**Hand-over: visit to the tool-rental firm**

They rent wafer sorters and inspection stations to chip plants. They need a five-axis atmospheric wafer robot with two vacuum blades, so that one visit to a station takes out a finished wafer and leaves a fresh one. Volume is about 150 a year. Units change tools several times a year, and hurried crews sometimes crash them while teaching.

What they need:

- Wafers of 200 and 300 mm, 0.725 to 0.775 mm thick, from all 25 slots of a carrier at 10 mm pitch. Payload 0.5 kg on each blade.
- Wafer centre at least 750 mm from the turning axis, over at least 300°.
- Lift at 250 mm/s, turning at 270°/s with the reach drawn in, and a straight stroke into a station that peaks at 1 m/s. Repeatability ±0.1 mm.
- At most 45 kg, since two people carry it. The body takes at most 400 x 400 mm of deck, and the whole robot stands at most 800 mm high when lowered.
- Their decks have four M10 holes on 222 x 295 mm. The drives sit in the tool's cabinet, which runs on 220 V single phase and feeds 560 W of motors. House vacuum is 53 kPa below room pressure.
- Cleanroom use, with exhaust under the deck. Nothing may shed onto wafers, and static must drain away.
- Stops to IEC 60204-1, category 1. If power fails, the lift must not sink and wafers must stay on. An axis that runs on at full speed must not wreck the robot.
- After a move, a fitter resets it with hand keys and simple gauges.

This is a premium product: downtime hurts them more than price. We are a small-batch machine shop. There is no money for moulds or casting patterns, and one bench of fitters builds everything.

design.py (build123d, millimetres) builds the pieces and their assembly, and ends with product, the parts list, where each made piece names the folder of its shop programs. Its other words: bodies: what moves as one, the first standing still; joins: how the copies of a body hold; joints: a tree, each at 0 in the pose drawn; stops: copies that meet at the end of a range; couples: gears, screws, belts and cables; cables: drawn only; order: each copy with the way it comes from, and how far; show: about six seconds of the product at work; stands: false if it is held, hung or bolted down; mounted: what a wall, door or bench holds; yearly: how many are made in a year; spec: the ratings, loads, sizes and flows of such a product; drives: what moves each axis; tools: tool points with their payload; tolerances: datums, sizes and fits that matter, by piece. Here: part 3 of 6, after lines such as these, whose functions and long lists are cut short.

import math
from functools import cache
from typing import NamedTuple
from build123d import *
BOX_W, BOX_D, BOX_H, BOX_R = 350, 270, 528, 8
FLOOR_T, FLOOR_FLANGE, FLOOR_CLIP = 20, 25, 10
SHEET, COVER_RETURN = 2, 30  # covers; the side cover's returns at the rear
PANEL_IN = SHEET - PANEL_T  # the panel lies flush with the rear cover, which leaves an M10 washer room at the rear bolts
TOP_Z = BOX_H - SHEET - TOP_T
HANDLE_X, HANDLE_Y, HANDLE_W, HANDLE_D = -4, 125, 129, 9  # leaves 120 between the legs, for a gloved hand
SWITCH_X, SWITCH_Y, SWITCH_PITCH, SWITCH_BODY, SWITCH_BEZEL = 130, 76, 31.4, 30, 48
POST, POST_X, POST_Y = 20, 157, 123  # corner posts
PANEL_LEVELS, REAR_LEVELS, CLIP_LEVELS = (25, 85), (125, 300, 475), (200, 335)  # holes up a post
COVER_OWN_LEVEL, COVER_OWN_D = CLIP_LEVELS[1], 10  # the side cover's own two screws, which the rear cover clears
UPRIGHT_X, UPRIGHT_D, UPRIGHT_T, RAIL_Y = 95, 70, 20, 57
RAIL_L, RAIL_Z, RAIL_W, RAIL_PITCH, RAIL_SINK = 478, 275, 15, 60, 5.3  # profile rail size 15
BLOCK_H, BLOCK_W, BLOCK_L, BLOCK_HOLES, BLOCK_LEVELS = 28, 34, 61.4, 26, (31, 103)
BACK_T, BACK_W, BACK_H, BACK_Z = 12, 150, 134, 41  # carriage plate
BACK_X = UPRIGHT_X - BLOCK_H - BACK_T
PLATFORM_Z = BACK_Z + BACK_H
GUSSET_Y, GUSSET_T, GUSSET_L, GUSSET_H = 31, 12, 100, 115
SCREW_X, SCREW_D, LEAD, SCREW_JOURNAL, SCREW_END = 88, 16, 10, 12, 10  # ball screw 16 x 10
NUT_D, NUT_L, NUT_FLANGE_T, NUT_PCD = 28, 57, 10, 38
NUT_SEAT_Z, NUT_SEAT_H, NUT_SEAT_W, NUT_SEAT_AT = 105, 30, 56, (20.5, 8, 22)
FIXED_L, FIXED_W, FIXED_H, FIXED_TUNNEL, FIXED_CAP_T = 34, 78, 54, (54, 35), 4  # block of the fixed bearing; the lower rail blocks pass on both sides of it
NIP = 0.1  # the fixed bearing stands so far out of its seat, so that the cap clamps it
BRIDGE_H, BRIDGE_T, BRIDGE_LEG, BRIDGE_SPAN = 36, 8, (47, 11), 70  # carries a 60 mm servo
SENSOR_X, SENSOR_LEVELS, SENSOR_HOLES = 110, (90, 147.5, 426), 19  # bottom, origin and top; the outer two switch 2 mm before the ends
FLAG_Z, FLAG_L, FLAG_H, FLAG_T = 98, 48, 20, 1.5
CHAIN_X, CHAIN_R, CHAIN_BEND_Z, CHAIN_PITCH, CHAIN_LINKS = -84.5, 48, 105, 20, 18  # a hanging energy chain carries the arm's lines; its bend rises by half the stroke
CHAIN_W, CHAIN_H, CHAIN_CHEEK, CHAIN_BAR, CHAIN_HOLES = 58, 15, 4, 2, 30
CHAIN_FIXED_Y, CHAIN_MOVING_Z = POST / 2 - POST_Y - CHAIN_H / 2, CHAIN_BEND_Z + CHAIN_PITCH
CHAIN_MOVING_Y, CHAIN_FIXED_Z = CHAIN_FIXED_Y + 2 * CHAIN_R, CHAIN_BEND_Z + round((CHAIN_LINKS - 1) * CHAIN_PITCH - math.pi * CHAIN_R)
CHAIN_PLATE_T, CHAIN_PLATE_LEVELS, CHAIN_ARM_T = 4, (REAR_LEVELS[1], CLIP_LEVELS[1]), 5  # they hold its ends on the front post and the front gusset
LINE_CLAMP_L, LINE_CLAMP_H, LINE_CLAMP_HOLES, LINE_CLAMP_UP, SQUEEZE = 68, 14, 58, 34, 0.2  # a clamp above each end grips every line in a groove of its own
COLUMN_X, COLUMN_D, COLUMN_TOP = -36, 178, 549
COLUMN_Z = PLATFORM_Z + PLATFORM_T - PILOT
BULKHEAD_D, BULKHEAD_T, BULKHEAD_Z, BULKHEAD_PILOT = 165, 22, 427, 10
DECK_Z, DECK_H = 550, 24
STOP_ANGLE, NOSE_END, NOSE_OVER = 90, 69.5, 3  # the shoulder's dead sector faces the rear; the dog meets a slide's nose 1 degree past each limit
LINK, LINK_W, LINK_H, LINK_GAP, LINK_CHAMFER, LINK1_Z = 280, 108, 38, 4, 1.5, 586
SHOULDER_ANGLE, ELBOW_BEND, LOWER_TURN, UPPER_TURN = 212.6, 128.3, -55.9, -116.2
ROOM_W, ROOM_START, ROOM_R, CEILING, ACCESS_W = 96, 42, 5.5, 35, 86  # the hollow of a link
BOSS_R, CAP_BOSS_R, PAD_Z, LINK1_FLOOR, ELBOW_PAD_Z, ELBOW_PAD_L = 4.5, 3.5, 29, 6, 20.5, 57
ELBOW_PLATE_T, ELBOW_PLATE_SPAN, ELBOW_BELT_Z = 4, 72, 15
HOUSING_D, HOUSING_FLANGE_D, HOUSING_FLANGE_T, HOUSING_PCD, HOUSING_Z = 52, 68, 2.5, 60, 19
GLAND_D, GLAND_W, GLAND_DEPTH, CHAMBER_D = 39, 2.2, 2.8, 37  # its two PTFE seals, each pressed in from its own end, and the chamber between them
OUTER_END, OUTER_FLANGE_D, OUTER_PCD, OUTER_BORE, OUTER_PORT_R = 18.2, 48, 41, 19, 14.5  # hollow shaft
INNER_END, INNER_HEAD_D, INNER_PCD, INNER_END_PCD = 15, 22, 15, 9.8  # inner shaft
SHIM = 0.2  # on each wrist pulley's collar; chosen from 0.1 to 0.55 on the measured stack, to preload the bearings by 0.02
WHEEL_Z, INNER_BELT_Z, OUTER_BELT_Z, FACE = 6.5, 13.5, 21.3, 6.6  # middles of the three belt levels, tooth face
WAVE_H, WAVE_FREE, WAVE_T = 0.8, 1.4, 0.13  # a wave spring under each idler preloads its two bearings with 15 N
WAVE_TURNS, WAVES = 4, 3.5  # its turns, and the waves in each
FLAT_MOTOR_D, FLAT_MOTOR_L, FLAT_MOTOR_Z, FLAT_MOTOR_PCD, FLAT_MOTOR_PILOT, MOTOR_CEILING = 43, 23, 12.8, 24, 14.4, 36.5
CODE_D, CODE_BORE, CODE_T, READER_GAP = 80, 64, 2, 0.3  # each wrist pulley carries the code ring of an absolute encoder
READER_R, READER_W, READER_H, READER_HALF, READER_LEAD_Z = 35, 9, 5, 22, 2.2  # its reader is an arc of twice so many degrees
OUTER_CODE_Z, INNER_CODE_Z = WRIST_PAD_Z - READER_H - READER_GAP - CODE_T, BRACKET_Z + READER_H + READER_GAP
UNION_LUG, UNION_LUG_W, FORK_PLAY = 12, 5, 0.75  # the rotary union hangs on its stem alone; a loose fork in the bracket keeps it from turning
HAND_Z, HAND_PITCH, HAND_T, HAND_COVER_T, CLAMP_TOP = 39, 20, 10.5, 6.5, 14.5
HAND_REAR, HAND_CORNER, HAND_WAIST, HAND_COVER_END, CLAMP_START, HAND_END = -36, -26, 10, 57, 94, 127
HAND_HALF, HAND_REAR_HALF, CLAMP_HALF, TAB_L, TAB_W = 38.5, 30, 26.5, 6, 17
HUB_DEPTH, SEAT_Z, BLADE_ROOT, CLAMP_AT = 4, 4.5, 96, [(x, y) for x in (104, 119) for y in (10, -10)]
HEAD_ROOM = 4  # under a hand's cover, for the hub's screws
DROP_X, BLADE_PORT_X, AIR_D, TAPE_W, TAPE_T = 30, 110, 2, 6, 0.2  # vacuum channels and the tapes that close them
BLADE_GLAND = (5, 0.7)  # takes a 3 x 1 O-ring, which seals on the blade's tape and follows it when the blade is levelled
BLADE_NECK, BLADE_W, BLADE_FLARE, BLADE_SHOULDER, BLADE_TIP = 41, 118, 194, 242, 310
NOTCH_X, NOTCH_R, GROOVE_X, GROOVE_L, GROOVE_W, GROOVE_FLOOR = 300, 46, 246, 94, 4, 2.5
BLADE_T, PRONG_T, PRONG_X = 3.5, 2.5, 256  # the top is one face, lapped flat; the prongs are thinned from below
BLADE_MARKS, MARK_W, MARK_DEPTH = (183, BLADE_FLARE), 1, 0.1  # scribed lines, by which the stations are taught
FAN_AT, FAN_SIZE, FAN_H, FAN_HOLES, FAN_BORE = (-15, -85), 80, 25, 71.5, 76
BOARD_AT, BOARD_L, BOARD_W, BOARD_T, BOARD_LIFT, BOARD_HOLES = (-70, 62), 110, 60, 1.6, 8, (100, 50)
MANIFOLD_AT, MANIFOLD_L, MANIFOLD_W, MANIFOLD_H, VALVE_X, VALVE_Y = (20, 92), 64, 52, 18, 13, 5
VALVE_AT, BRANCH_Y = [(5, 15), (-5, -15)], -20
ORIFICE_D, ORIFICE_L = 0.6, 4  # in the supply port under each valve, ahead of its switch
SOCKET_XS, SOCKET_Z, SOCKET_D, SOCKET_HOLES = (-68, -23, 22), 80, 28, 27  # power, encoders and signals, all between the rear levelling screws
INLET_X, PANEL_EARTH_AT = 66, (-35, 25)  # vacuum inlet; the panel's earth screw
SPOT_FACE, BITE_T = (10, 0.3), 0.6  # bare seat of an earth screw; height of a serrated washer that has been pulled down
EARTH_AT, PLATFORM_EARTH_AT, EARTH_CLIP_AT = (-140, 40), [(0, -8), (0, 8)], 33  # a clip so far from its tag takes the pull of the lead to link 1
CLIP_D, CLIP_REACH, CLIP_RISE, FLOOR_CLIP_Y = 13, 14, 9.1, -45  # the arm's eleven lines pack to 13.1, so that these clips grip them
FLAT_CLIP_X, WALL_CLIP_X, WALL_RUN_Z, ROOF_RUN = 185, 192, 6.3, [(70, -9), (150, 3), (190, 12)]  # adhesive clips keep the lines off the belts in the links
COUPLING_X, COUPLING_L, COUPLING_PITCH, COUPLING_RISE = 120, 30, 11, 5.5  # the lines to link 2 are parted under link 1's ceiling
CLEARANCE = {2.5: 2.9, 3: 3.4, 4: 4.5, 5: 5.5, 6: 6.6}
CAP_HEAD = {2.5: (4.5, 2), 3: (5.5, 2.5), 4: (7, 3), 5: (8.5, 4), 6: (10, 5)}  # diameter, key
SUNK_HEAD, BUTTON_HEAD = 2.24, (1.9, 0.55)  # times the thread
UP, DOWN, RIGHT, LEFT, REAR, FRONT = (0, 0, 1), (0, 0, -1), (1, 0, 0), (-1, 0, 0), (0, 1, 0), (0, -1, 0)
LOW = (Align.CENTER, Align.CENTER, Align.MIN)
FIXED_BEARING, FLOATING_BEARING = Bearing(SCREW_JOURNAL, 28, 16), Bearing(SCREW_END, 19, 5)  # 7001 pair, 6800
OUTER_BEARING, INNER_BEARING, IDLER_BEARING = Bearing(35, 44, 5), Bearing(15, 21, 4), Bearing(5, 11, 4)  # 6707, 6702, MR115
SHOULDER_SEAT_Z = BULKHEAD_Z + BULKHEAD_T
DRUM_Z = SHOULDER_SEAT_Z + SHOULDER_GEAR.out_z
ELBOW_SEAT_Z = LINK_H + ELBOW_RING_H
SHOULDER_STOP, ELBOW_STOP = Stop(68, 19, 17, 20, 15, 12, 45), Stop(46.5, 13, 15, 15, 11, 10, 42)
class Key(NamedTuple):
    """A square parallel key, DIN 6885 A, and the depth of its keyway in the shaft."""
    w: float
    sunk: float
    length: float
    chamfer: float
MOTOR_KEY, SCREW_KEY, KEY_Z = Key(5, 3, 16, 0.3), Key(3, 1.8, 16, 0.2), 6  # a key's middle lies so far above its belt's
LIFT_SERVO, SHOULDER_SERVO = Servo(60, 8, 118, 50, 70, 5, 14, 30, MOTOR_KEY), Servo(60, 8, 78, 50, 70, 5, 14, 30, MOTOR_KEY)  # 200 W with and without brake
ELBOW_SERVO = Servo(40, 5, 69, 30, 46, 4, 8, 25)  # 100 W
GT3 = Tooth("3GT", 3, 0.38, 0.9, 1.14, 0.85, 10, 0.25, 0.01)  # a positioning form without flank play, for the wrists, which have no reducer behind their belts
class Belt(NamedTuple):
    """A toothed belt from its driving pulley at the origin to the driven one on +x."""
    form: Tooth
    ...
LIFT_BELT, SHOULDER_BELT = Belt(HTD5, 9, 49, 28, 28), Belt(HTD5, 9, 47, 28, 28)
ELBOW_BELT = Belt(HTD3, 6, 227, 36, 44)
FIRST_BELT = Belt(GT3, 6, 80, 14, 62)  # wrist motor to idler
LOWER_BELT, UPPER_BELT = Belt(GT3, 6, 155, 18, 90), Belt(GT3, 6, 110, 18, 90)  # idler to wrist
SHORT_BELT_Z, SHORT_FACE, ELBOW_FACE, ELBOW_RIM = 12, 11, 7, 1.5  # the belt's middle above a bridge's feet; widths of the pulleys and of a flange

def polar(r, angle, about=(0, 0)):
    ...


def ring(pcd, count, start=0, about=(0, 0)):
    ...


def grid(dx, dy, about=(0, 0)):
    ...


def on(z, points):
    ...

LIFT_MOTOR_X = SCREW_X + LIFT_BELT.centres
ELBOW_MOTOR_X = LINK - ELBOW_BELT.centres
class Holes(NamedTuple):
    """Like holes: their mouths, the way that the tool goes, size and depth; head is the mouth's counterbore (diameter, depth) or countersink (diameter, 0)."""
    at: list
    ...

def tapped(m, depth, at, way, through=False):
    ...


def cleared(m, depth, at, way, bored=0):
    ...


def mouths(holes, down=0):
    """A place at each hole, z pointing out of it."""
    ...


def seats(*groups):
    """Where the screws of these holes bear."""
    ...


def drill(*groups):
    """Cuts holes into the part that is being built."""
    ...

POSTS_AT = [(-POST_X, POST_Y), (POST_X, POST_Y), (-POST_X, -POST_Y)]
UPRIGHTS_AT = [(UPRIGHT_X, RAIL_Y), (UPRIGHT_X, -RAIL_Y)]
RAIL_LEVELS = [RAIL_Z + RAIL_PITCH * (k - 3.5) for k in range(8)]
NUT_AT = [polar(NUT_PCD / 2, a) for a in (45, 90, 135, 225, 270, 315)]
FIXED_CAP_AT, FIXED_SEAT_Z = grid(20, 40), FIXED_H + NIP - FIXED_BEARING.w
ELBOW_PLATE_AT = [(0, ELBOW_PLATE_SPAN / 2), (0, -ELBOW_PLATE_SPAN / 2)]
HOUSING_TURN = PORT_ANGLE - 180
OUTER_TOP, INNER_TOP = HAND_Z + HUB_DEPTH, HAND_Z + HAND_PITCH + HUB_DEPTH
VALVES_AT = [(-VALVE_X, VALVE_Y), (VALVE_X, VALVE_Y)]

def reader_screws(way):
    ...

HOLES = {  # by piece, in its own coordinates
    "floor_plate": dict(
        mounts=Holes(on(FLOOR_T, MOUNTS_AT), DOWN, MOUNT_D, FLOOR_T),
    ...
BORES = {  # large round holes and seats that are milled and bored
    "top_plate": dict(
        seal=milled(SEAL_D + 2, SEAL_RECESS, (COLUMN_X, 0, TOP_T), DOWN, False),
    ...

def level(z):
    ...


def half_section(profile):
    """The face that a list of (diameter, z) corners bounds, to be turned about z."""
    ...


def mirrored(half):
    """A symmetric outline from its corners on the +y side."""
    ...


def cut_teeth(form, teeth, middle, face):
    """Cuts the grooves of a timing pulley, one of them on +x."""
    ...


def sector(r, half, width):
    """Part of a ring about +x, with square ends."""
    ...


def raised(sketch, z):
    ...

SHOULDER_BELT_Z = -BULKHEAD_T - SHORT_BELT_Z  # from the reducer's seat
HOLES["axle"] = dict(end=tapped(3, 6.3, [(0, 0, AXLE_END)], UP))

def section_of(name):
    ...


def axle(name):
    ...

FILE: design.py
def make_lower_axle():
    return axle("lower_axle")


def make_upper_axle():
    return axle("upper_axle")


def idler(name, belt_z):
    with BuildPart() as wheel:
        revolve(section_of(name))
        drill(*HOLES["idler"].values())
        cut_teeth(GT3, LOWER_BELT.driver, belt_z, FACE)
        cut_teeth(GT3, FIRST_BELT.driven, WHEEL_Z, FACE)
    return wheel.part


def make_lower_idler():
    return idler("lower_idler", OUTER_BELT_Z)


def make_upper_idler():
    return idler("upper_idler", INNER_BELT_Z)


def make_wrist_housing():
    with BuildPart() as housing:
        revolve(section_of("wrist_housing"))
        drill(*HOLES["wrist_housing"].values())
    return housing.part


def make_outer_shaft():
    with BuildPart() as shaft:
        revolve(section_of("outer_shaft"))
        drill(*HOLES["outer_shaft"].values())
    return shaft.part


def make_inner_shaft():
    with BuildPart() as shaft:
        revolve(section_of("inner_shaft"))
        drill(*HOLES["inner_shaft"].values())
    return shaft.part


def make_outer_pulley():
    with BuildPart() as pulley:
        revolve(section_of("outer_pulley"))
        drill(*BORES["outer_pulley"].values(), *HOLES["outer_pulley"].values())
        cut_teeth(GT3, LOWER_BELT.driven, OUTER_BELT_Z, FACE)
    return pulley.part


def code_groove():
    with BuildSketch(level(INNER_CODE_Z), mode=Mode.PRIVATE) as groove:
        Circle((CODE_D + 0.1) / 2)
        Circle((CODE_BORE - 1) / 2, mode=Mode.SUBTRACT)
    return groove.sketch


def make_inner_pulley():
    with BuildPart() as pulley:
        revolve(section_of("inner_pulley"))
        extrude(code_groove(), amount=CODE_T, dir=UP, mode=Mode.SUBTRACT)
        drill(*HOLES["inner_pulley"].values())
        cut_teeth(GT3, UPPER_BELT.driven, INNER_BELT_Z, FACE)
    return pulley.part


# ---- Hands

HAND_BACK = [(HAND_REAR, HAND_REAR_HALF), (HAND_CORNER, HAND_HALF), (HAND_WAIST, HAND_HALF)]
SEAT_R, CHANNEL_W, CHANNEL_DEPTH, CLAMP_UNDER = 3.5, 2.5, 1, HAND_T + 0.2


def channel(start, end, width, z):
    """A round-ended slot along a hand's middle."""
    with BuildSketch(level(z), mode=Mode.PRIVATE) as slot, Locations(((start + end) / 2, 0)):
        SlotCenterToCenter(end - start, width)
    return slot.sketch


def tongue(play, z):
    """Outline of a blade's root in its seat, running out at the hand's end."""
    with BuildSketch(level(z), mode=Mode.PRIVATE) as root:
        Polygon(*mirrored([(BLADE_ROOT - play, BLADE_NECK / 2 + play), (HAND_END, BLADE_NECK / 2 + play)]), align=None)
        fillet(vertices().group_by(Axis.X)[0], SEAT_R)
    return root.sketch


def hand(name, port_x):
    with BuildPart() as plate:
        with BuildSketch():
            Polygon(*mirrored([(HAND_REAR - TAB_L, TAB_W / 2), (HAND_REAR, TAB_W / 2), *HAND_BACK, (CLAMP_START, CLAMP_HALF), (HAND_END, CLAMP_HALF)]), align=None)
            fillet(vertices().filter_by(lambda v: v.X == HAND_REAR and abs(v.Y) < TAB_W), SEAT_R)
        extrude(amount=HAND_T)
        drill(*BORES[name].values())
        extrude(tongue(0.1, SEAT_Z), amount=HAND_T, mode=Mode.SUBTRACT)
        extrude(channel(port_x, DROP_X, CHANNEL_W, HAND_T), amount=-CHANNEL_DEPTH, mode=Mode.SUBTRACT)
        extrude(channel(DROP_X, BLADE_PORT_X, CHANNEL_W, 0), amount=CHANNEL_DEPTH, mode=Mode.SUBTRACT)
        drill(*HOLES["hand"].values(), *HOLES[name].values())
    return plate.part


def make_lower_hand():
    return hand("lower_hand", OUTER_PORT_R)


def make_upper_hand():
    return hand("upper_hand", 0)


def head_room():
    return channel(0, 18, 52, 0)


def make_upper_hand_cover():
    front = HAND_HALF + (CLAMP_HALF - HAND_HALF) * (HAND_COVER_END - HAND_WAIST) / (CLAMP_START - HAND_WAIST)
    with BuildPart() as cover:
        with BuildSketch():
            Polygon(*mirrored([*HAND_BACK, (HAND_COVER_END, front)]), align=None)
        extrude(amount=HAND_COVER_T)
        extrude(head_room(), amount=HEAD_ROOM, mode=Mode.SUBTRACT)
        drill(*HOLES["hand_cover"].values())
    return cover.part


def make_lower_hand_cover():
    with BuildPart() as cover:
        add(make_upper_hand_cover())
        drill(*BORES["lower_hand_cover"].values(), *HOLES["lower_hand_cover"].values())
    return cover.part


def make_blade_clamp():
    with BuildPart() as clamp:
        with BuildSketch(level(CLAMP_TOP)):
            Polygon(*mirrored([(CLAMP_START, CLAMP_HALF), (HAND_END, CLAMP_HALF)]), align=None)
        extrude(amount=CLAMP_UNDER - CLAMP_TOP)
        extrude(tongue(-0.1, SEAT_Z + BLADE_T), amount=CLAMP_TOP - SEAT_Z - BLADE_T)
        drill(*HOLES["blade_clamp"].values())
    return clamp.part


def suction_groove():
    with BuildSketch(level(GROOVE_FLOOR), mode=Mode.PRIVATE) as groove, Locations((GROOVE_X, 0)):
        SlotOverall(GROOVE_L, GROOVE_W, rotation=90)
    return groove.sketch

def make_blade():
    prong = (BLADE_W / 2 - NOTCH_R) / 2
    with BuildPart() as blade:
        with BuildSketch():
            Polygon(*mirrored([(BLADE_ROOT, BLADE_NECK / 2), (BLADE_FLARE, BLADE_NECK / 2), (BLADE_SHOULDER, BLADE_W / 2), (BLADE_TIP - prong, BLADE_W / 2)]), align=None)
            fillet(vertices().group_by(Axis.X)[0], SEAT_R)
            fillet(vertices().filter_by(lambda v: v.X == BLADE_FLARE), SEAT_R)
            with Locations((NOTCH_X + NOTCH_R / 2, 0)):
                SlotCenterToCenter(NOTCH_R, 2 * NOTCH_R, mode=Mode.SUBTRACT)
            with Locations(*[(BLADE_TIP - prong, side * (NOTCH_R + prong)) for side in (1, -1)]):
                Circle(prong)
        extrude(amount=BLADE_T)
        with Locations((PRONG_X, 0, 0)):
            Box(BLADE_TIP, 2 * BLADE_W, BLADE_T - PRONG_T, align=(Align.MIN, Align.CENTER, Align.MIN), mode=Mode.SUBTRACT)
        with Locations(*[(x, 0, BLADE_T - MARK_DEPTH) for x in BLADE_MARKS]):
            Box(MARK_W, BLADE_W, BLADE_T, align=LOW, mode=Mode.SUBTRACT)
        extrude(suction_groove(), amount=BLADE_T, mode=Mode.SUBTRACT)
        extrude(channel(BLADE_PORT_X, GROOVE_X, TAPE_W + 0.5, 0), amount=TAPE_T, mode=Mode.SUBTRACT)
        extrude(channel(BLADE_PORT_X, GROOVE_X, CHANNEL_W, 0), amount=CHANNEL_DEPTH - TAPE_T, mode=Mode.SUBTRACT)
        drill(*HOLES["blade"].values())
    return blade.part


# ---- Electrics and vacuum


def make_manifold():
    with BuildPart() as block:
        Box(MANIFOLD_L, MANIFOLD_W, MANIFOLD_H, align=LOW)
        drill(*HOLES["manifold"].values())
    return block.part


def make_junction_board():
    with BuildPart() as board:
        with BuildSketch():
            Rectangle(BOARD_L, BOARD_W)
            with GridLocations(*BOARD_HOLES, 2, 2):
                Circle(1.6, mode=Mode.SUBTRACT)
        extrude(amount=BOARD_T)
    return board.part


# ---- Bought pieces, by their outer sizes


def turned(*profile):
    with BuildPart() as piece:
        revolve(half_section(profile))
    return piece.part


def tube(bore, d, bottom, top):
    return turned((bore, bottom), (d, bottom), (d, top), (bore, top))


def hexagon(across_flats, z, height, mode=Mode.ADD):
    extrude(raised(Sketch([Face(Wire.make_polygon(on(0, ring(across_flats / math.cos(math.pi / 6), 6))))]), z), amount=height, dir=UP, mode=mode)


@cache
def make_screw(standard, m, length):
    head, key = CAP_HEAD[m]
    tip = [(0, -length), (0.8 * m, -length), (m, 0.1 * m - length)]
    profile = {"ISO4762": [(m, 0), (head, 0), (head, 0.9 * m), (head - 0.2 * m, m), (0, m)],
               "ISO10642": [(m, (1 - SUNK_HEAD) * m / 2), (SUNK_HEAD * m, 0), (0, 0)],
               "ISO7380": [(m, 0), (BUTTON_HEAD[0] * m, 0), (BUTTON_HEAD[0] * m, 0.1 * m), (1.45 * m, 0.38 * m), (0.9 * m, BUTTON_HEAD[1] * m), (0, BUTTON_HEAD[1] * m)],
               "ISO4026": [(m, 0), (0, 0)]}[standard]
    with BuildPart() as screw:
        revolve(half_section(tip + profile))
        hexagon(key - {"ISO4762": 0, "ISO4026": 1}.get(standard, 0.5), profile[-1][1] - 0.4 * m, m, Mode.SUBTRACT)
    return screw.part


def make_dowel(d, length):
    return turned((0, 0), (0.8 * d, 0), (d, 0.1 * d), (d, length - 0.1 * d), (0.8 * d, length), (0, length))


def make_hardened_pin(d, length):
    """ISO 8734; the end with the 15 degree lead lies on z = 0."""
    lead = d * (0.2 if d > 5 else 0.16)
    with BuildPart() as pin:
        revolve(half_section([(0, 0), (d - 2 * lead * math.tan(math.radians(15)), 0), (d, lead), (d, length), (0, length)]))
        fillet(edges().sort_by(Axis.Z)[-1], 0.08 * d)
    return pin.part


def make_o_ring(mean_d):
    with BuildPart() as seal:
        Torus(mean_d / 2, 0.5)
    return seal.part


def make_shaft_seal():
    """Its heel lies on z = 0, on the side of the vacuum; a spring in its open side spreads the lips, the outer one so far that it can't turn."""
    bore, d = OUTER_BEARING.bore, GLAND_D + 0.2
    return turned((bore + 0.3, 0), (d - 0.5, 0), (d, 0.5), (d, GLAND_W), (d - 1, GLAND_W), (d - 1, 0.8), (bore + 1, 0.8), (bore + 1, GLAND_W),
                  (bore + 0.3, GLAND_W), (bore - 0.04, GLAND_W - 0.4), (bore - 0.04, GLAND_W - 0.8), (bore + 0.3, 0.8))


def make_serrated_washer():
    with BuildPart() as washer:
        with BuildSketch():
            Circle(4)
            Circle(2.15, mode=Mode.SUBTRACT)
            with PolarLocations(4, 11):
                Rectangle(1.8, 0.6, mode=Mode.SUBTRACT)
        extrude(amount=BITE_T)
    return washer.part


def make_key(key):
    with BuildPart() as piece:
        with BuildSketch():
            SlotOverall(key.length, key.w)
        extrude(amount=key.w)
        chamfer(edges().filter_by(Plane.XY), key.chamfer)
    return piece.part


def make_shim(bearing):
    return tube(bearing.bore + 0.05, round(bearing.land), 0, SHIM)


def make_wave_spring():
    bore, d, rise = IDLER_BEARING.bore + 0.1, IDLER_BEARING.land, WAVE_H / WAVE_TURNS
    gap = 2 * (rise - WAVE_T)
    with BuildPart() as spring:
        add(tube(bore, d, 0, WAVE_H))
        for k in range(round(WAVE_TURNS * WAVES) + 1):
            with Locations(Pos(0, 0, k * rise / WAVES - gap / 2) * Rot(0, 0, k * 360 / WAVES)):
                add(extrude(sector((bore + d) / 4, 22, d - bore), amount=gap, dir=UP, mode=Mode.PRIVATE), mode=Mode.SUBTRACT)
    return spring.part


def make_stop_bar(stop):
    """It lies bent in its pocket, from +x anticlockwise; only its end that is far from the slide is bonded to the floor."""
    with BuildPart() as bar:
        with BuildSketch(Plane.XZ), Locations((stop.r, stop.bar_h / 2)):
            Rectangle(stop.bar_w, stop.bar_h)
        revolve(axis=Axis.Z, revolution_arc=stop.bar)
    return bar.part


def make_inner_ring(bearing):
    bore, w = bearing.bore, bearing.w
    return turned((bore + 0.4, 0), (bearing.land, 0), (bearing.land, w), (bore + 0.4, w), (bore, w - 0.2), (bore, 0.2))


def make_outer_ring(bearing):
    """With its balls and shields, which lie back from the faces."""
    inside, rim, w = bearing.land + 0.04, bearing.d + bearing.bore - bearing.land, bearing.w
    return turned((inside, 0.3), (rim, 0.3), (rim, 0), (bearing.d - 0.4, 0), (bearing.d, 0.2), (bearing.d, w - 0.2), (bearing.d - 0.4, w),
                  (rim, w), (rim, w - 0.3), (inside, w - 0.3))


RAIL_WAIST = [(0, 7.5), (-5, 7.5), (-7, 5.5), (-10, 5.5), (-12, 7.5), (-RAIL_W, 7.5)]
RAIL_HOLES = Holes([(-RAIL_W, 0, z) for z in RAIL_LEVELS], RIGHT, CLEARANCE[4], RAIL_W, head=(7.5, RAIL_SINK))
BLOCK_THREADS = tapped(4, 5, [(-BLOCK_H, y, z) for y, z in grid(BLOCK_HOLES, BLOCK_HOLES)], RIGHT)


def make_rail():
    with BuildPart() as rail:
        with BuildSketch(level(RAIL_Z)):
            Polygon(*mirrored(RAIL_WAIST), align=None)
        extrude(amount=RAIL_L / 2, both=True)
        drill(RAIL_HOLES)
    return rail.part


def make_rail_block():
    with BuildPart() as block:
        with BuildSketch():
            Polygon(*mirrored([(-4.3, BLOCK_W / 2), (-BLOCK_H, BLOCK_W / 2)]), align=None)
            Polygon(*mirrored([(x * 1.002, y + 0.03) for x, y in RAIL_WAIST]), align=None, mode=Mode.SUBTRACT)
        extrude(amount=BLOCK_L / 2, both=True)
        drill(BLOCK_THREADS)
    return block.part


FIXED_Z, FLOATING_Z, LOCK_NUT_T = FLOOR_T + FIXED_SEAT_Z, TOP_Z + 1, 6
CIRCLIP_Z, FLAT_DEPTH, SET_SCREW_L = FLOATING_Z + FLOATING_BEARING.w, 0.5, 8
NUT_HOLES = cleared(5, NUT_FLANGE_T, on(-NUT_FLANGE_T, NUT_AT), UP)


def flat(d, bottom, top):
    """Mills the flat by which a shaft drives its pulley."""
    with Locations((d / 2 - FLAT_DEPTH, 0, bottom)):
        Box(d, d, top - bottom, align=(Align.MIN, Align.CENTER, Align.MIN), mode=Mode.SUBTRACT)


def keyway(key, d, middle):
    with BuildSketch(Plane.YZ.offset(d / 2 - key.sunk), mode=Mode.PRIVATE) as slot, Locations((0, middle)):
        SlotOverall(key.length + 0.2, key.w, rotation=90)
    extrude(slot.sketch, amount=key.w, mode=Mode.SUBTRACT)


def make_ball_screw():
    foot, journal, shoulder = FLOOR_T + 5, FIXED_Z - LOCK_NUT_T - 3, FIXED_Z + FIXED_BEARING.w
    with BuildPart() as screw:
        revolve(half_section([(0, foot), (SCREW_END, foot), (SCREW_END, journal), (SCREW_JOURNAL, journal), (SCREW_JOURNAL, shoulder), (SCREW_D, shoulder),
                              (SCREW_D, FLOATING_Z - 1), (FLOATING_BEARING.land, FLOATING_Z - 1), (FLOATING_BEARING.land, FLOATING_Z), (SCREW_END, FLOATING_Z),
                              (SCREW_END, CIRCLIP_Z), (9.6, CIRCLIP_Z), (9.6, CIRCLIP_Z + 1.1), (SCREW_END, CIRCLIP_Z + 1.1), (SCREW_END, CIRCLIP_Z + 3), (0, CIRCLIP_Z + 3)]))
        keyway(SCREW_KEY, SCREW_END, FLOOR_T + SHORT_BELT_Z + KEY_Z)
    return screw.part


def make_ball_nut():
    with BuildPart() as nut:
        with BuildSketch():
            Circle(24)
            Rectangle(40, 50, mode=Mode.INTERSECT)
        extrude(amount=-NUT_FLANGE_T)
        Cylinder(NUT_D / 2 - 0.01, NUT_L - NUT_FLANGE_T, align=LOW)
        Hole(SCREW_D / 2)
        drill(NUT_HOLES)
    return nut.part


def make_lock_nut():
    with BuildPart() as nut:
        revolve(half_section([(SCREW_JOURNAL, 0), (22, 0), (22, LOCK_NUT_T - 2), (FIXED_BEARING.land, LOCK_NUT_T), (SCREW_JOURNAL, LOCK_NUT_T)]))
        with PolarLocations(11, 4):
            Box(4, 3, 2 * LOCK_NUT_T, mode=Mode.SUBTRACT)
    return nut.part


def make_circlip():
    with BuildPart() as clip:
        add(tube(9.6, 13, 0, 1))
        Box(SCREW_END, 2, 4, align=(Align.MIN, Align.CENTER, Align.CENTER), mode=Mode.SUBTRACT)
    return clip.part


def make_buffer(d, h):
    return turned((0, -8), (5, -8), (5, 0), (d, 0), (d, h - 1), (d - 2, h), (0, h))


def servo_holes(servo):
    return cleared(servo.m, servo.flange_t, on(servo.flange_t, ring(servo.pcd, 4, 45)), DOWN)


def servo_plug(servo, side):
    """Middle of the power (1) or the encoder (-1) plug."""
    return Vector(side * 0.14 * servo.size, 0.58 * servo.size, servo.length - 14)


def rotor_profile(servo, gap):
    """Shaft and magnet drum."""
    shaft, drum, start, end = servo.shaft_d + gap, servo.size / 2 + 5 * gap, 12 - 5 * gap, 48 + 5 * gap
    return [(0, -servo.shaft_l), (shaft, -servo.shaft_l), (shaft, start), (drum, start), (drum, end), (shaft, end), (shaft, end + 12), (0, end + 12)]


def make_servo_case(servo):
    """Its flange faces down on z = 0."""
    with BuildPart() as case:
        with BuildSketch():
            RectangleRounded(servo.size, servo.size, servo.m)
        extrude(amount=servo.length)
        with BuildSketch(level(servo.flange_t)), PolarLocations(servo.pcd / 2 + 5, 4, 45):
            SlotCenterToCenter(10, CAP_HEAD[servo.m][0] + 1.5)
        extrude(amount=servo.length, mode=Mode.SUBTRACT)
        Cylinder(servo.pilot / 2 - 0.01, 2.5, align=(Align.CENTER, Align.CENTER, Align.MAX))
        with Locations(servo_plug(servo, 1), servo_plug(servo, -1)):
            Box(0.24 * servo.size, 0.17 * servo.size, 16)
        revolve(half_section(rotor_profile(servo, 0.1)), mode=Mode.SUBTRACT)
        drill(servo_holes(servo))
    return case.part


def make_servo_rotor(servo):
    with BuildPart() as rotor:
        revolve(half_section(rotor_profile(servo, 0)))
        if servo.key:
            keyway(servo.key, servo.shaft_d, SHORT_BELT_Z + KEY_Z - BRIDGE_H)
        else:
            flat(servo.shaft_d, -servo.shaft_l, -5)
    return rotor.part


FLAT_MOTOR_THREADS = tapped(3, 4.3, on(0, ring(FLAT_MOTOR_PCD, 6, 35)), UP)
FLAT_SHAFT_D, LEAD_OUT_R, LEAD_LEVELS = 4, 24.5, (6.5, 12, 17)  # power; encoders; the reader's lead, which is looped through that plug


def make_flat_motor_case():
    with BuildPart() as case:
        revolve(half_section([(FLAT_SHAFT_D + 0.06, -1.5), (FLAT_MOTOR_PILOT, -1.5), (FLAT_MOTOR_PILOT, 0), (FLAT_MOTOR_D, 0), (FLAT_MOTOR_D, FLAT_MOTOR_L - 1),
                              (FLAT_MOTOR_D - 2, FLAT_MOTOR_L), (0, FLAT_MOTOR_L), (0, 14.3), (24.6, 14.3), (24.6, 5.7), (FLAT_SHAFT_D + 0.06, 5.7)]))
        with Locations((LEAD_OUT_R, 0, LEAD_LEVELS[1])):
            Box(5, 8, 16, align=(Align.MAX, Align.CENTER, Align.CENTER))
        drill(FLAT_MOTOR_THREADS)
    return case.part


def make_flat_motor_rotor():
    end = WHEEL_Z - FACE / 2 - FLAT_MOTOR_Z
    with BuildPart() as rotor:
        revolve(half_section([(0, end), (FLAT_SHAFT_D, end), (FLAT_SHAFT_D, 6), (24, 6), (24, 14), (0, 14)]))
        flat(FLAT_SHAFT_D, end, end + FACE)
    return rotor.part


READER_HOLES = cleared(2.5, READER_H, on(READER_H, reader_screws(0)), DOWN, 2.5)


def make_reader():
    """It lies on its back on +x, and its lead leaves its clockwise end."""
    with BuildPart() as reader:
        extrude(sector(READER_R, READER_HALF, READER_W), amount=READER_H, dir=UP)
        drill(READER_HOLES)
    return reader.part


def reducer_holes(gear):
    return cleared(3, gear.flange_t, on(gear.flange_t, ring(gear.pcd, 12)), DOWN)


def output_threads(gear):
    return tapped(gear.out_m, 1.5 * gear.out_m, on(gear.out_z, ring(gear.out_pcd, gear.out_count)), DOWN)


def input_threads(gear):
    return tapped(3, 4.5, on(gear.in_z, ring(gear.in_pcd, 6)), UP, True)


def make_reducer_housing(gear):
    shaft, body, top = gear.bore + 5.1, gear.body_d - 0.02, gear.out_z - 1
    with BuildPart() as housing:
        revolve(half_section([(shaft, -gear.depth), (body, -gear.depth), (body, 0), (gear.flange_d, 0), (gear.flange_d, gear.flange_t), (body, gear.flange_t), (body, top),
                              (gear.out_d + 0.08, top), (gear.out_d + 0.08, 2.2), (shaft, 2.2)]))
        drill(reducer_holes(gear))
    return housing.part


def make_reducer_output(gear):
    bore, d = gear.bore + 5.1, gear.out_d - 0.02
    with BuildPart() as output:
        revolve(half_section([(bore, 2.3), (d, 2.3), (d, gear.out_z - 0.4), (d - 0.8, gear.out_z), (gear.recess, gear.out_z),
                              (gear.recess, gear.out_z - 2), (bore, gear.out_z - 2)]))
        drill(output_threads(gear))
    return output.part


def make_reducer_input(gear):
    collar, top = -gear.depth - 0.5, gear.out_z + 1
    with BuildPart() as shaft:
        revolve(half_section([(gear.bore, gear.in_z), (gear.in_d - 0.6, gear.in_z), (gear.in_d - 0.02, gear.in_z + 0.3), (gear.in_d - 0.02, collar),
                              (gear.bore + 5, collar), (gear.bore + 5, top), (gear.bore, top)]))
        drill(input_threads(gear))
    return shaft.part


class Pulley(NamedTuple):
    """A bought pulley; its origin lies on the belt's middle and its hub above. Its set screw bears on its key, or on the flat of its shaft."""
    belt: Belt
    face: float
    flange_d: float
    flange_t: float
    bore: float
    hub_d: float = 0
    key: Key = None

    @property
    def thread(self):
        return tapped(4, (self.hub_d - self.bore) / 2 + 0.5, [(self.hub_d / 2, 0, self.face / 2 + self.flange_t + 4)], LEFT, True)

    @property
    def set_screw(self):
        under = self.key.sunk - self.key.w if self.key else FLAT_DEPTH
        return mouths(self.thread, (self.hub_d - self.bore) / 2 + under - SET_SCREW_L)[0]

    @property
    def key_seat(self):
        return Plane((self.bore / 2 - self.key.sunk, 0, KEY_Z), UP, RIGHT).location


MOTOR_PULLEY = Pulley(LIFT_BELT, SHORT_FACE, 48, 1, LIFT_SERVO.shaft_d, 34, MOTOR_KEY)  # its flanges guide the belt
SCREW_PULLEY = Pulley(LIFT_BELT, SHORT_FACE, 0, 0, SCREW_END, 30, SCREW_KEY)  # without flanges, so that the belt slides on from below
ELBOW_MOTOR_PULLEY, PINION = Pulley(ELBOW_BELT, ELBOW_FACE, 38, 0.6, ELBOW_SERVO.shaft_d, 24), Pulley(FIRST_BELT, 6.4, 16, 0.3, FLAT_SHAFT_D)


def make_bought_pulley(size):
    with BuildPart() as pulley:
        Cylinder(size.belt.form.tip(size.belt.driver), size.face)
        cut_teeth(size.belt.form, size.belt.driver, 0, size.face)
        if size.flange_d:
            with Locations(*[(0, 0, side * (size.face + size.flange_t) / 2) for side in (1, -1)]):
                Cylinder(size.flange_d / 2, size.flange_t)
        if size.hub_d:
            Cylinder(size.hub_d / 2, size.face / 2 + size.flange_t + 8, align=LOW)
            drill(size.thread)
        Hole(size.bore / 2 + 0.015)
        if size.key:
            with Locations(size.key_seat):
                Box(4 * size.face, size.key.w + 0.02, size.key.w + 0.2, align=LOW, mode=Mode.SUBTRACT)
        if not size.hub_d:  # the bore has the flat of its shaft
            with Locations((size.bore / 2 - FLAT_DEPTH + 0.02, 0)):
                Box(FLAT_DEPTH, size.bore, size.face, align=(Align.MIN, Align.CENTER, Align.CENTER))
    return pulley.part


def pitch_line(belt):
    """Pitch radii, the runs' slope, and the lengths of the driven wheel's half wrap, of a run and of the driver's half wrap."""
    r1, r2 = belt.form.radius(belt.driver), belt.form.radius(belt.driven)
    slope = math.asin((r2 - r1) / belt.centres)
    return r1, r2, slope, (r2 * (math.pi / 2 + slope), belt.centres * math.cos(slope), r1 * (math.pi / 2 - slope))


def driver_angle(belt, driven_angle):
    """How the driver stands when the belt's teeth lie in the grooves of both wheels."""
    r1, r2, _, lengths = pitch_line(belt)
    pitch = 2 * sum(lengths) / belt.teeth
    return 180 + math.degrees((math.remainder(r2 * math.radians(driven_angle), belt.form.pitch) - belt.teeth % 2 * pitch / 2) / r1)


def make_belt(belt, driven_angle=0):
    """It lies about z = 0, round its driver at the origin."""
    r1, r2, slope, (wrap, run, lap) = pitch_line(belt)
    form, length = belt.form, 2 * (wrap + run + lap)

    def point(along, inward):
        along = math.remainder(along, length)
        s, normal = abs(along), 90 + math.degrees(slope)
        if s <= wrap:
            x, y = polar(r2 - inward, math.degrees(s / r2), (belt.centres, 0))
        elif s <= wrap + run:
            x, y = polar(s - wrap, normal + 90, polar(r2 - inward, normal, (belt.centres, 0)))
        else:
            x, y = polar(r1 - inward, normal + math.degrees((s - wrap - run) / r1))
        return x, math.copysign(y, along), -belt.width / 2

    first, root, r = math.remainder(r2 * math.radians(driven_angle), form.pitch), form.land - 0.03, form.groove_r - form.play
    centre = form.land + form.depth - form.groove_r - form.play
    half, side = polar(r, -form.flank)
    foot = half + (centre - side - root) * math.tan(math.radians(form.flank))
    tooth = [(-foot, root), (-half, centre - side), (0, centre + r), (half, centre - side), (foot, root)]
    corners = [point(s, -form.back) for s in (-wrap, 0, wrap, wrap + run, length / 2, -wrap - run)]
    back = Wire([Edge.make_three_point_arc(*corners[:3]), Edge.make_line(*corners[2:4]), Edge.make_three_point_arc(*corners[3:]), Edge.make_line(corners[5], corners[0])])
    teeth = [[point(first + k * length / belt.teeth + s, inward) for s, inward in tooth] for k in range(belt.teeth)]
    inside = Wire([edge for this, following in zip(teeth, teeth[1:] + teeth[:1]) for edge in (
        Edge.make_line(*this[:2]), Edge.make_three_point_arc(*this[1:4]), Edge.make_line(*this[3:]), Edge.make_line(this[4], following[0]))])
    return Solid.extrude(Face(back, [inside]), (0, 0, belt.width))


CHAIN_END_HOLES = cleared(4, CHAIN_BAR, [(side * CHAIN_HOLES / 2, CHAIN_BAR, CHAIN_PITCH / 2) for side in (1, -1)], FRONT)


def make_chain_end():
    """It is screwed down on y = 0, and the links hang under z = 0."""
    with BuildPart() as end:
        Box(CHAIN_W, CHAIN_H, CHAIN_PITCH, align=(Align.CENTER, Align.MIN, Align.MIN))
        with Locations((0, CHAIN_BAR, 0)):
            Box(CHAIN_W - 2 * CHAIN_CHEEK, CHAIN_H, CHAIN_PITCH, align=(Align.CENTER, Align.MIN, Align.MIN), mode=Mode.SUBTRACT)
        drill(CHAIN_END_HOLES)
    return end.part


FIXED_END = Pos(CHAIN_X, CHAIN_FIXED_Y + CHAIN_H / 2, CHAIN_FIXED_Z) * Rot(0, 0, 180)
MOVING_END = Pos(CHAIN_X, CHAIN_MOVING_Y - CHAIN_H / 2, CHAIN_MOVING_Z)


def make_energy_chain():
    """Its links and its fixed end, as one piece, as they hang with the lift down."""
    with BuildPart() as chain:
        with BuildSketch(Plane.YZ.offset(CHAIN_X)):
            with BuildLine() as path:
                Line((CHAIN_FIXED_Y, CHAIN_FIXED_Z), (CHAIN_FIXED_Y, CHAIN_BEND_Z))
                CenterArc((CHAIN_FIXED_Y + CHAIN_R, CHAIN_BEND_Z), CHAIN_R, 180, 180)
                Line((CHAIN_MOVING_Y, CHAIN_BEND_Z), (CHAIN_MOVING_Y, CHAIN_MOVING_Z))
            middle = path.wire()
            trace(line_width=CHAIN_H)
        extrude(amount=CHAIN_W / 2, both=True)
        with BuildSketch(Plane.YZ.offset(CHAIN_X)):
            trace(middle, line_width=CHAIN_H - 2 * CHAIN_BAR)
            for k in range(CHAIN_LINKS + 1):  # each link has a bar on either side of the lines
                with Locations(middle @ (k / CHAIN_LINKS)):
                    Rectangle(CHAIN_PITCH / 2, 2 * CHAIN_H, rotation=Vector(RIGHT).get_signed_angle(middle % (k / CHAIN_LINKS), Vector(UP)))
        extrude(amount=CHAIN_W / 2 - CHAIN_CHEEK, both=True, mode=Mode.SUBTRACT)
        add(FIXED_END * make_chain_end())
    return chain.part


UNION_Z, UNION_TOP, UNION_BARB_Z, UNION_BARB_WAY, UNION_BARB_R, BARB_L = 3.5, 8.8, 6.6, 210, 12, 7


def make_union_stem():
    """It is screwed in by the hexagon socket in its foot."""
    with BuildPart() as stem:
        add(turned((0, UNION_Z), (5, UNION_Z), (5, UNION_TOP), (4.2, UNION_TOP), (4.2, INNER_END - 2), (4.8, INNER_END - 2), (4.8, INNER_END), (3, INNER_END), (3, INNER_END + 4),
                   (1.2, INNER_END + 4), (1.2, UNION_BARB_Z - 0.8), (0, UNION_BARB_Z - 0.8)))
        hexagon(2, UNION_Z, 1.6, Mode.SUBTRACT)
    return stem.part


def make_union_housing():
    with BuildPart() as housing:
        with BuildSketch(level(UNION_Z)):
            Circle(6)
            SlotCenterPoint((0, -UNION_LUG / 2), (0, -UNION_LUG), UNION_LUG_W)
            Circle(2.53, mode=Mode.SUBTRACT)
        extrude(amount=UNION_TOP - UNION_Z)
        with BuildSketch(Plane((*polar(5, UNION_BARB_WAY), UNION_BARB_Z), z_dir=polar(1, UNION_BARB_WAY))):
            Circle(1.2)
        extrude(amount=UNION_BARB_R - 5)
    return housing.part


def make_barb():
    with BuildPart() as barb:
        revolve(half_section([(0, -3), (3, -3), (3, 1), (2, 1), (2, 4), (2.5, 4), (1.9, BARB_L), (0, BARB_L)]))
        hexagon(4.4, 0, 2)
        Hole(0.6)
    return barb.part


def make_tape(start, end, port=False):
    """A length of tape over a channel, under z = 0."""
    with BuildPart() as tape:
        extrude(channel(start, end, TAPE_W, 0), amount=-TAPE_T)
        if port:
            with Locations((start, 0)):
                Hole(AIR_D / 2)
    return tape.part


SWITCH_DEPTH, SWITCH_PORT = 24, 8


def make_vacuum_switch():
    with BuildPart() as switch:
        with BuildSketch():
            RectangleRounded(SWITCH_BEZEL, SWITCH_PITCH - 0.1, 1)
        extrude(amount=2)
        with BuildSketch(level(2)), Locations((-4.25, 0)):  # display
            Rectangle(16.5, 28)
        extrude(amount=-0.5, mode=Mode.SUBTRACT)
        with BuildSketch(level(2)), Locations((11.7, 0)), GridLocations(1, 8.6, 1, 3):  # keys
            Circle(1.5)
        extrude(amount=0.8)
        half = SWITCH_BODY / 2
        with BuildSketch(Plane.XZ):
            Polygon((half, -SHEET), (half + 0.6, -SHEET), (half, -8), (-half, -8), (-half - 0.6, -SHEET), (-half, -SHEET), align=None)
        extrude(amount=5, both=True)
        Box(SWITCH_BODY, SWITCH_BODY, SWITCH_DEPTH, align=(Align.CENTER, Align.CENTER, Align.MAX))
        Cylinder(4.5, SWITCH_DEPTH + SWITCH_PORT, align=(Align.CENTER, Align.CENTER, Align.MAX))
    return switch.part


SENSOR_TAB = cleared(3, 3, [(0, side * SENSOR_HOLES / 2, 3) for side in (1, -1)], DOWN)
SENSOR_SLOT = BACK_W / 2 + FLAG_T / 2 - RAIL_Y - UPRIGHT_T / 2


def make_slot_sensor():
    with BuildPart() as sensor:
        Box(8, 26, 3, align=LOW)
        with Locations((-5, 0)):
            Box(18, 7, SENSOR_SLOT + 7, align=LOW)
        with Locations((-10, 0, SENSOR_SLOT)):
            Box(10, 8, 5, mode=Mode.SUBTRACT)
        drill(SENSOR_TAB)
    return sensor.part


FAN_FEET = cleared(4, FAN_H, on(FAN_H, grid(FAN_HOLES, FAN_HOLES)), DOWN)


def make_fan():
    with BuildPart() as fan:
        with BuildSketch():
            RectangleRounded(FAN_SIZE, FAN_SIZE, 4)
            Circle(FAN_BORE / 2, mode=Mode.SUBTRACT)
        extrude(amount=FAN_H)
        Cylinder(16, FAN_H - 2, align=LOW)
        with PolarLocations(0, 2, 45, 180):
            Box(FAN_BORE + 2, 3, 3, align=LOW)
        with Locations((0, 0, 14)), PolarLocations(25, 7):
            Box(22, 20, 1.2, rotation=(40, 0, 0))
        drill(FAN_FEET)
    return fan.part


STANDOFF_THREAD = tapped(3, 5.5, [(0, 0, BOARD_LIFT)], DOWN, True)


def make_standoff():
    with BuildPart() as standoff:
        add(tube(0, 3, -6, 0))
        hexagon(5.5, 0, BOARD_LIFT)
        drill(STANDOFF_THREAD)
    return standoff.part


VALVE_BASE, VALVE_H, COIL_L = 10, 44, 24
VALVE_HOLES = cleared(3, VALVE_BASE, on(VALVE_BASE, VALVE_AT), DOWN)


def make_valve():
    with BuildPart() as valve:
        Box(18, 38, VALVE_BASE, align=LOW)
        with BuildSketch():
            RectangleRounded(15, COIL_L, 2)
        extrude(amount=VALVE_H)
        drill(VALVE_HOLES, Holes([(0, 5, 0), (0, -5, 0)], UP, 2.5, 6))
    return valve.part


FITTING_L, FILTER_L, INLET_L = 16.7, 32, 14


def make_fitting():
    with BuildPart() as fitting:
        revolve(half_section([(0, -4), (5, -4), (5, 0), (9.8, 0), (9.8, 14.5), (8, 14.5), (8, FITTING_L), (0, FITTING_L)]))
        hexagon(10, 0, 4)
        with Locations((0, 0, FITTING_L)):
            CounterBoreHole(1.25, 2.05, 15)
    return fitting.part


def make_orifice():
    with BuildPart() as insert:
        add(tube(ORIFICE_D, 3, -ORIFICE_L, 0))
        hexagon(1.5, -ORIFICE_L / 2, ORIFICE_L / 2, Mode.SUBTRACT)
    return insert.part


def make_filter():
    return turned((2.5, -4), (5, -4), (5, 0), (14, 0), (14, FILTER_L - 8), (9, FILTER_L - 6), (9, FILTER_L), (4.1, FILTER_L), (4.1, FILTER_L - 12), (2.5, FILTER_L - 12))


def make_inlet():
    with BuildPart() as inlet:
        add(tube(0, 12, -INLET_L, 12))
        hexagon(14, 0, 5)
        with Locations((0, 0, 12)):
            CounterBoreHole(2.05, 3.05, 12)
    return inlet.part


def make_inlet_nut():
    with BuildPart() as nut:
        hexagon(18, 0, 6)
        Hole(6)
    return nut.part


SOCKET_FLANGE, SOCKET_BACK = cleared(3, 3, on(3, grid(SOCKET_HOLES, SOCKET_HOLES)), DOWN), 12


def make_socket():
    with BuildPart() as socket:
        with BuildSketch():
            RectangleRounded(35, 35, 4)
        extrude(amount=3)
        revolve(half_section([(0, -SOCKET_BACK), (SOCKET_D, -SOCKET_BACK), (SOCKET_D, 17), (SOCKET_D - 4, 17), (SOCKET_D - 4, 6), (0, 6)]))
        with Locations((0, SOCKET_D / 2 - 2, 11)):  # key
            Box(2.5, 2, 12)
        drill(SOCKET_FLANGE)
    return socket.part


CLIP_FOOT = cleared(4, 1.6, [(0, 0, 1.6)], DOWN)


def make_p_clip():
    with BuildPart() as clip:
        with BuildSketch(Plane.XZ):
            Polygon((-6, 0), (CLIP_REACH, 0), (CLIP_REACH, 1.6), (-6, 1.6), align=None)
            with Locations((CLIP_REACH, CLIP_RISE)):
                Circle(CLIP_RISE - 0.3)
                Circle(CLIP_D / 2, mode=Mode.SUBTRACT)
        extrude(amount=6, both=True)
        drill(CLIP_FOOT)
    return clip.part


def make_stuck_clip(span, pad):
    """Its pad sticks on z = 0, and its finger is bent over lines that run along y."""
    half, t, h = span / 2, 0.8, 3.4
    with BuildPart() as clip:
        with BuildSketch(Plane.XZ):
            Polygon((-half - pad, 0), (-half, 0), (-half, h), (half, h), (half, h / 2), (half + t, h / 2), (half + t, h + t), (-half - t, h + t), (-half - t, t),
                    (-half - pad, t), align=None)
        extrude(amount=5, both=True)
    return clip.part


POWER_HOUSING, ENCODER_HOUSING = (7, 8), (9, 6)  # width and height


def make_coupling(housing, coding):
    """A latched plug and socket along x; the pad of their holder sticks on z = 0. The coding rib lies on one side or the other, so that no plug fits another's socket."""
    width, height = housing
    with BuildPart() as coupling:
        Box(COUPLING_L - 8, COUPLING_PITCH - 1, 1.5, align=LOW)
        Box(COUPLING_L - 16, 5, COUPLING_RISE, align=LOW)
        with Locations((0, 0, COUPLING_RISE)):
            Box(COUPLING_L, width, height)
        with Locations((0, 0, COUPLING_RISE + height / 2)):
            Box(12, 3, 1.5, align=LOW)
            with Locations((0, coding * (width / 2 - 0.5))):
                Box(COUPLING_L / 2, 1, 0.8, align=(Align.MIN, Align.CENTER, Align.MIN))
    return coupling.part


def make_tube_union():
    """It lies along x; the pad of its holder sticks on z = 0."""
    with BuildPart() as union:
        Box(COUPLING_L - 8, COUPLING_PITCH - 1, 1.5, align=LOW)
        with BuildSketch(Plane.YZ), Locations((0, COUPLING_RISE)):
            Circle(4.5)
            Circle(1.55, mode=Mode.SUBTRACT)
        extrude(amount=COUPLING_L / 2, both=True)
        drill(Holes([(-COUPLING_L / 2, 0, COUPLING_RISE)], RIGHT, 4.1, COUPLING_L / 2))
    return union.part


EARTH_EYE, EARTH_TAG_L, TAG_RISE = cleared(4, 0.8, [(0, 0, 0.8)], DOWN), 17, 2.6


def make_earth_tag():
    with BuildPart() as tag:
        with BuildSketch():
            Circle(4)
            Rectangle(4, 10, align=(Align.CENTER, Align.MIN))
        extrude(amount=0.8)
        with BuildSketch(Plane.XZ.offset(-7)), Locations((0, TAG_RISE)):
            Circle(2.4)
        extrude(amount=7 - EARTH_TAG_L)
        drill(EARTH_EYE)
    return tag.part


# ---- Where the pieces stand


def turn(angle):
    return Rot(0, 0, angle)


def at(points, z):
    return [Pos(x, y, z) for x, y in points]


def facing(origin, z_dir, x_dir=RIGHT):
    return Plane(origin, x_dir, z_dir).location


def seated(frames, *groups):
    """The seats of screws in these holes, on one copy or on several."""
    return [frame * place for frame in (frames if isinstance(frames, list) else [frames]) for place in seats(*groups)]


def tagged(frame, holes, *ways):
    """The seats of earth screws, each turned so that its tag points that way."""
    down = holes.way == DOWN
    return [frame * Pos(place.position) * turn(way - 90 if down else way + 90) * (HERE if down else FLIP) for place, way in zip(seats(holes), ways)]


HERE, FLIP = Pos(0, 0, 0), Rot(180, 0, 0)
UPRIGHTS, RAILS, POSTS = at(UPRIGHTS_AT, FLOOR_T), at(UPRIGHTS_AT, 0), at(POSTS_AT, FLOOR_T)
TOP_PLATE, TOP_COVER, PANEL = Pos(0, 0, TOP_Z), Pos(0, 0, BOX_H - SHEET), Pos(0, BOX_D / 2, FLOOR_T)
HANDLES = [Pos(HANDLE_X, HANDLE_Y, BOX_H), Pos(HANDLE_X, -HANDLE_Y, BOX_H) * turn(180)]
SWITCHES = [Pos(SWITCH_X, SWITCH_Y + side * SWITCH_PITCH / 2, BOX_H) for side in (-1, 1)]
SENSORS = [facing((SENSOR_X, -RAIL_Y - UPRIGHT_T / 2, z), FRONT) for z in SENSOR_LEVELS]
FAN, MANIFOLD, BOARD = Pos(*FAN_AT, FLOOR_T), Pos(*MANIFOLD_AT, FLOOR_T), Pos(*BOARD_AT, FLOOR_T + BOARD_LIFT)
EARTH_SEATS = [Pos(*EARTH_AT, FLOOR_T - SPOT_FACE[1]), PANEL * facing((PANEL_EARTH_AT[0], PANEL_IN + SPOT_FACE[1], PANEL_EARTH_AT[1]), FRONT, UP)]
REAR_SEATS = [PANEL * facing((x, SHEET, z), REAR) for z in REAR_LEVELS for x in (POST_X, -POST_X)]
COVER_SEATS = [PANEL * facing((x, 0, COVER_OWN_LEVEL), REAR) for x in (POST_X, -POST_X)]
ON_WASHER = Pos(0, 0, BITE_T)
EARTHS = [place * ON_WASHER for place in EARTH_SEATS]
FRAME_PINS = seats(HOLES["floor_plate"]["dowels"]) + seated(UPRIGHTS, HOLES["upright"]["dowel"])
VALVES, STANDOFFS = [MANIFOLD * place for place in at(VALVES_AT, MANIFOLD_H)], seated(HERE, HOLES["floor_plate"]["board"])
FITTINGS, FILTERS = seated(MANIFOLD, HOLES["manifold"]["branches"], HOLES["manifold"]["inlet"]), seated(MANIFOLD, HOLES["manifold"]["outlets"])
*SOCKETS, INLET = [PANEL * facing((x, SHEET, SOCKET_Z), REAR) for x in (*SOCKET_XS, INLET_X)]

POST_FACE = POST_Y - POST / 2
CLIPS = [Pos(-POST_X, FLOOR_CLIP_Y, FLOOR_T), *[facing((-POST_X, -POST_FACE, FLOOR_T + z), REAR) for z in (REAR_LEVELS[0], CLIP_LEVELS[0])],
         facing((-POST_X, CHAIN_PLATE_T - POST_FACE, FLOOR_T + CHAIN_PLATE_LEVELS[1]), REAR)]  # the last shares a screw with the chain's plate
CHAIN_PLATE, CHAIN_ARM = Pos(0, -POST_FACE, 0), Pos(0, -GUSSET_Y - GUSSET_T / 2, 0)
LINE_CLAMPS = [Pos(CHAIN_X, y, z + LINE_CLAMP_UP) * half for y, z, halves in ((CHAIN_FIXED_Y, CHAIN_FIXED_Z, (HERE, FLIP)), (CHAIN_MOVING_Y, CHAIN_MOVING_Z, (FLIP, HERE)))
               for half in halves]
ORIFICES = [place * Pos(0, 0, -0.5) for place in seated(MANIFOLD, HOLES["manifold"]["supplies"])]

SCREW, LIFT_BRIDGE = Pos(SCREW_X, 0, 0), Pos(LIFT_MOTOR_X, 0, FLOOR_T)
SCREW_BLOCK, BEARING_CAP, NUT_SEAT = SCREW * Pos(0, 0, FLOOR_T), SCREW * Pos(0, 0, FLOOR_T + FIXED_H + NIP), SCREW * Pos(0, 0, NUT_SEAT_Z)
LIFT_MOTOR, LIFT_DRIVE = LIFT_BRIDGE * Pos(0, 0, BRIDGE_H), LIFT_BRIDGE * Pos(0, 0, SHORT_BELT_Z) * turn(180)
LIFT_PHASE = turn(180 + driver_angle(LIFT_BELT, 0))
LIFT_PULLEY, LIFT_SCREW_PULLEY = LIFT_BRIDGE * Pos(0, 0, SHORT_BELT_Z) * LIFT_PHASE, SCREW_BLOCK * Pos(0, 0, SHORT_BELT_Z)
BACK, GUSSETS = Pos(BACK_X, 0, BACK_Z), [Pos(BACK_X, side * GUSSET_Y, PLATFORM_Z) for side in (1, -1)]
FLAG = facing((BACK_X, -BACK_W / 2, FLAG_Z), FRONT)
PLATFORM, COLUMN, BULKHEAD, SHOULDER = [Pos(COLUMN_X, 0, z) for z in (PLATFORM_Z, COLUMN_Z, BULKHEAD_Z, SHOULDER_SEAT_Z)]

SHOULDER_SLIDE = SHOULDER * Pos(0, 0, -SHOULDER_STOP.depth) * turn(STOP_ANGLE)
SHOULDER_BRIDGE = BULKHEAD * Pos(SHOULDER_BELT.centres, 0, 0) * FLIP
SHOULDER_MOTOR, SHOULDER_DRIVE = SHOULDER_BRIDGE * Pos(0, 0, BRIDGE_H), SHOULDER * Pos(SHOULDER_BELT.centres, 0, SHOULDER_BELT_Z) * turn(180)
SHOULDER_PHASE = turn(180 - driver_angle(SHOULDER_BELT, 0))
SHOULDER_MOTOR_PULLEY, SHOULDER_PULLEY = SHOULDER_BRIDGE * Pos(0, 0, SHORT_BELT_Z) * SHOULDER_PHASE, SHOULDER * Pos(0, 0, SHOULDER_BELT_Z)
DRUM, DECK, LINK1 = [Pos(COLUMN_X, 0, z) * turn(SHOULDER_ANGLE) for z in (DRUM_Z, DECK_Z, LINK1_Z)]

ELBOW_PLATE, ELBOW, ELBOW_RING = LINK1 * Pos(ELBOW_MOTOR_X, 0, LINK1_FLOOR), LINK1 * Pos(LINK, 0, ELBOW_SEAT_Z), LINK1 * Pos(LINK, 0, LINK_H)
ELBOW_MOTOR, ELBOW_DRIVE = ELBOW_PLATE * turn(-90) * FLIP, LINK1 * Pos(ELBOW_MOTOR_X, 0, ELBOW_BELT_Z)
ELBOW_PHASE = turn(driver_angle(ELBOW_BELT, 0))
ELBOW_PULLEY, ELBOW_WASHERS = LINK1 * Pos(LINK, 0, ELBOW_BELT_Z), [ELBOW_PLATE * place for place in at(ELBOW_PLATE_AT, ELBOW_PLATE_T)]
LINK2 = LINK1 * Pos(LINK, 0, LINK_H + LINK_GAP) * turn(ELBOW_BEND)
CAPS = [link * Pos(0, 0, LINK_H) for link in (LINK1, LINK2)]
GUARD, GUIDE, ELBOW_SLIDE = LINK1 * Pos(LINK, 0, 0), LINK1 * Pos(0, 0, LINK1_FLOOR), LINK1 * Pos(LINK, 0, LINK_H - ELBOW_STOP.depth) * turn(180)
COUPLINGS, TUBE_UNIONS = [[LINK1 * facing((COUPLING_X, side * k * COUPLING_PITCH, CEILING), DOWN) for side in (1, -1) for k in places] for places in ((1.5, 2.5), (0.5,))]
SHOULDER_BARS, ELBOW_BARS = [[place * turn(angle) for angle in (stop.slide, -stop.slide - stop.bar)] for place, stop in ((SHOULDER_SLIDE, SHOULDER_STOP), (ELBOW_SLIDE, ELBOW_STOP))]
BOND_SEATS = tagged(PLATFORM, HOLES["platform"]["earth"], 180, 45) + tagged(LINK1, HOLES["link_1"]["earth"], 180, -20) + tagged(LINK2, HOLES["link_2"]["earth"], 135)
BONDS = [place * ON_WASHER for place in BOND_SEATS]
EARTH_CLIP = BOND_SEATS[1] * Pos(0, EARTH_CLIP_AT, SPOT_FACE[1])

WRIST = LINK2 * Pos(LINK, 0, 0)
OUTER, INNER = WRIST * turn(LOWER_TURN), WRIST * turn(UPPER_TURN)
HANDS = [OUTER * Pos(0, 0, HAND_Z), INNER * Pos(0, 0, HAND_Z + HAND_PITCH)]
BLADES, HAND_COVERS = [[hand * Pos(0, 0, z) for hand in HANDS] for z in (SEAT_Z, HAND_T)]
OUTER_BEARINGS = [WRIST * Pos(0, 0, z) for z in (HOUSING_Z, LINK_H - OUTER_BEARING.w)]
INNER_BEARINGS = [WRIST * Pos(0, 0, z) for z in (OUTER_END, OUTER_TOP - INNER_BEARING.w)]
SHAFT_SEALS = [OUTER_BEARINGS[0] * Pos(0, 0, OUTER_BEARING.w + GLAND_DEPTH) * FLIP, OUTER_BEARINGS[1] * Pos(0, 0, -GLAND_DEPTH)]
HAND_PINS = seated(OUTER, HOLES["outer_shaft"]["pin"]) + seated(INNER, HOLES["inner_shaft"]["dowel"]) + seated(HANDS, HOLES["hand"]["dowels"])
PORT_SEALS = [place * Pos(0, 0, -0.4) for place in (OUTER * Pos(OUTER_PORT_R, 0, OUTER_TOP), INNER * Pos(0, 0, INNER_TOP))]
PORT_SEALS += [blade * Pos(BLADE_PORT_X, 0, -BLADE_GLAND[1] / 2) for blade in BLADES]
TUBE_CLIPS = [*[LINK2 * facing(((x0 + x1) / 2, (y0 + y1) / 2, CEILING), DOWN, (y0 - y1, x1 - x0, 0)) for (x0, y0), (x1, y1) in zip(ROOF_RUN, ROOF_RUN[1:])],
              LINK2 * facing((WALL_CLIP_X, -ROOM_W / 2, WALL_RUN_Z), REAR, DOWN)]
HOUSING = WRIST * turn(HOUSING_TURN)
BARB, = seated(HOUSING, HOLES["wrist_housing"]["port"])
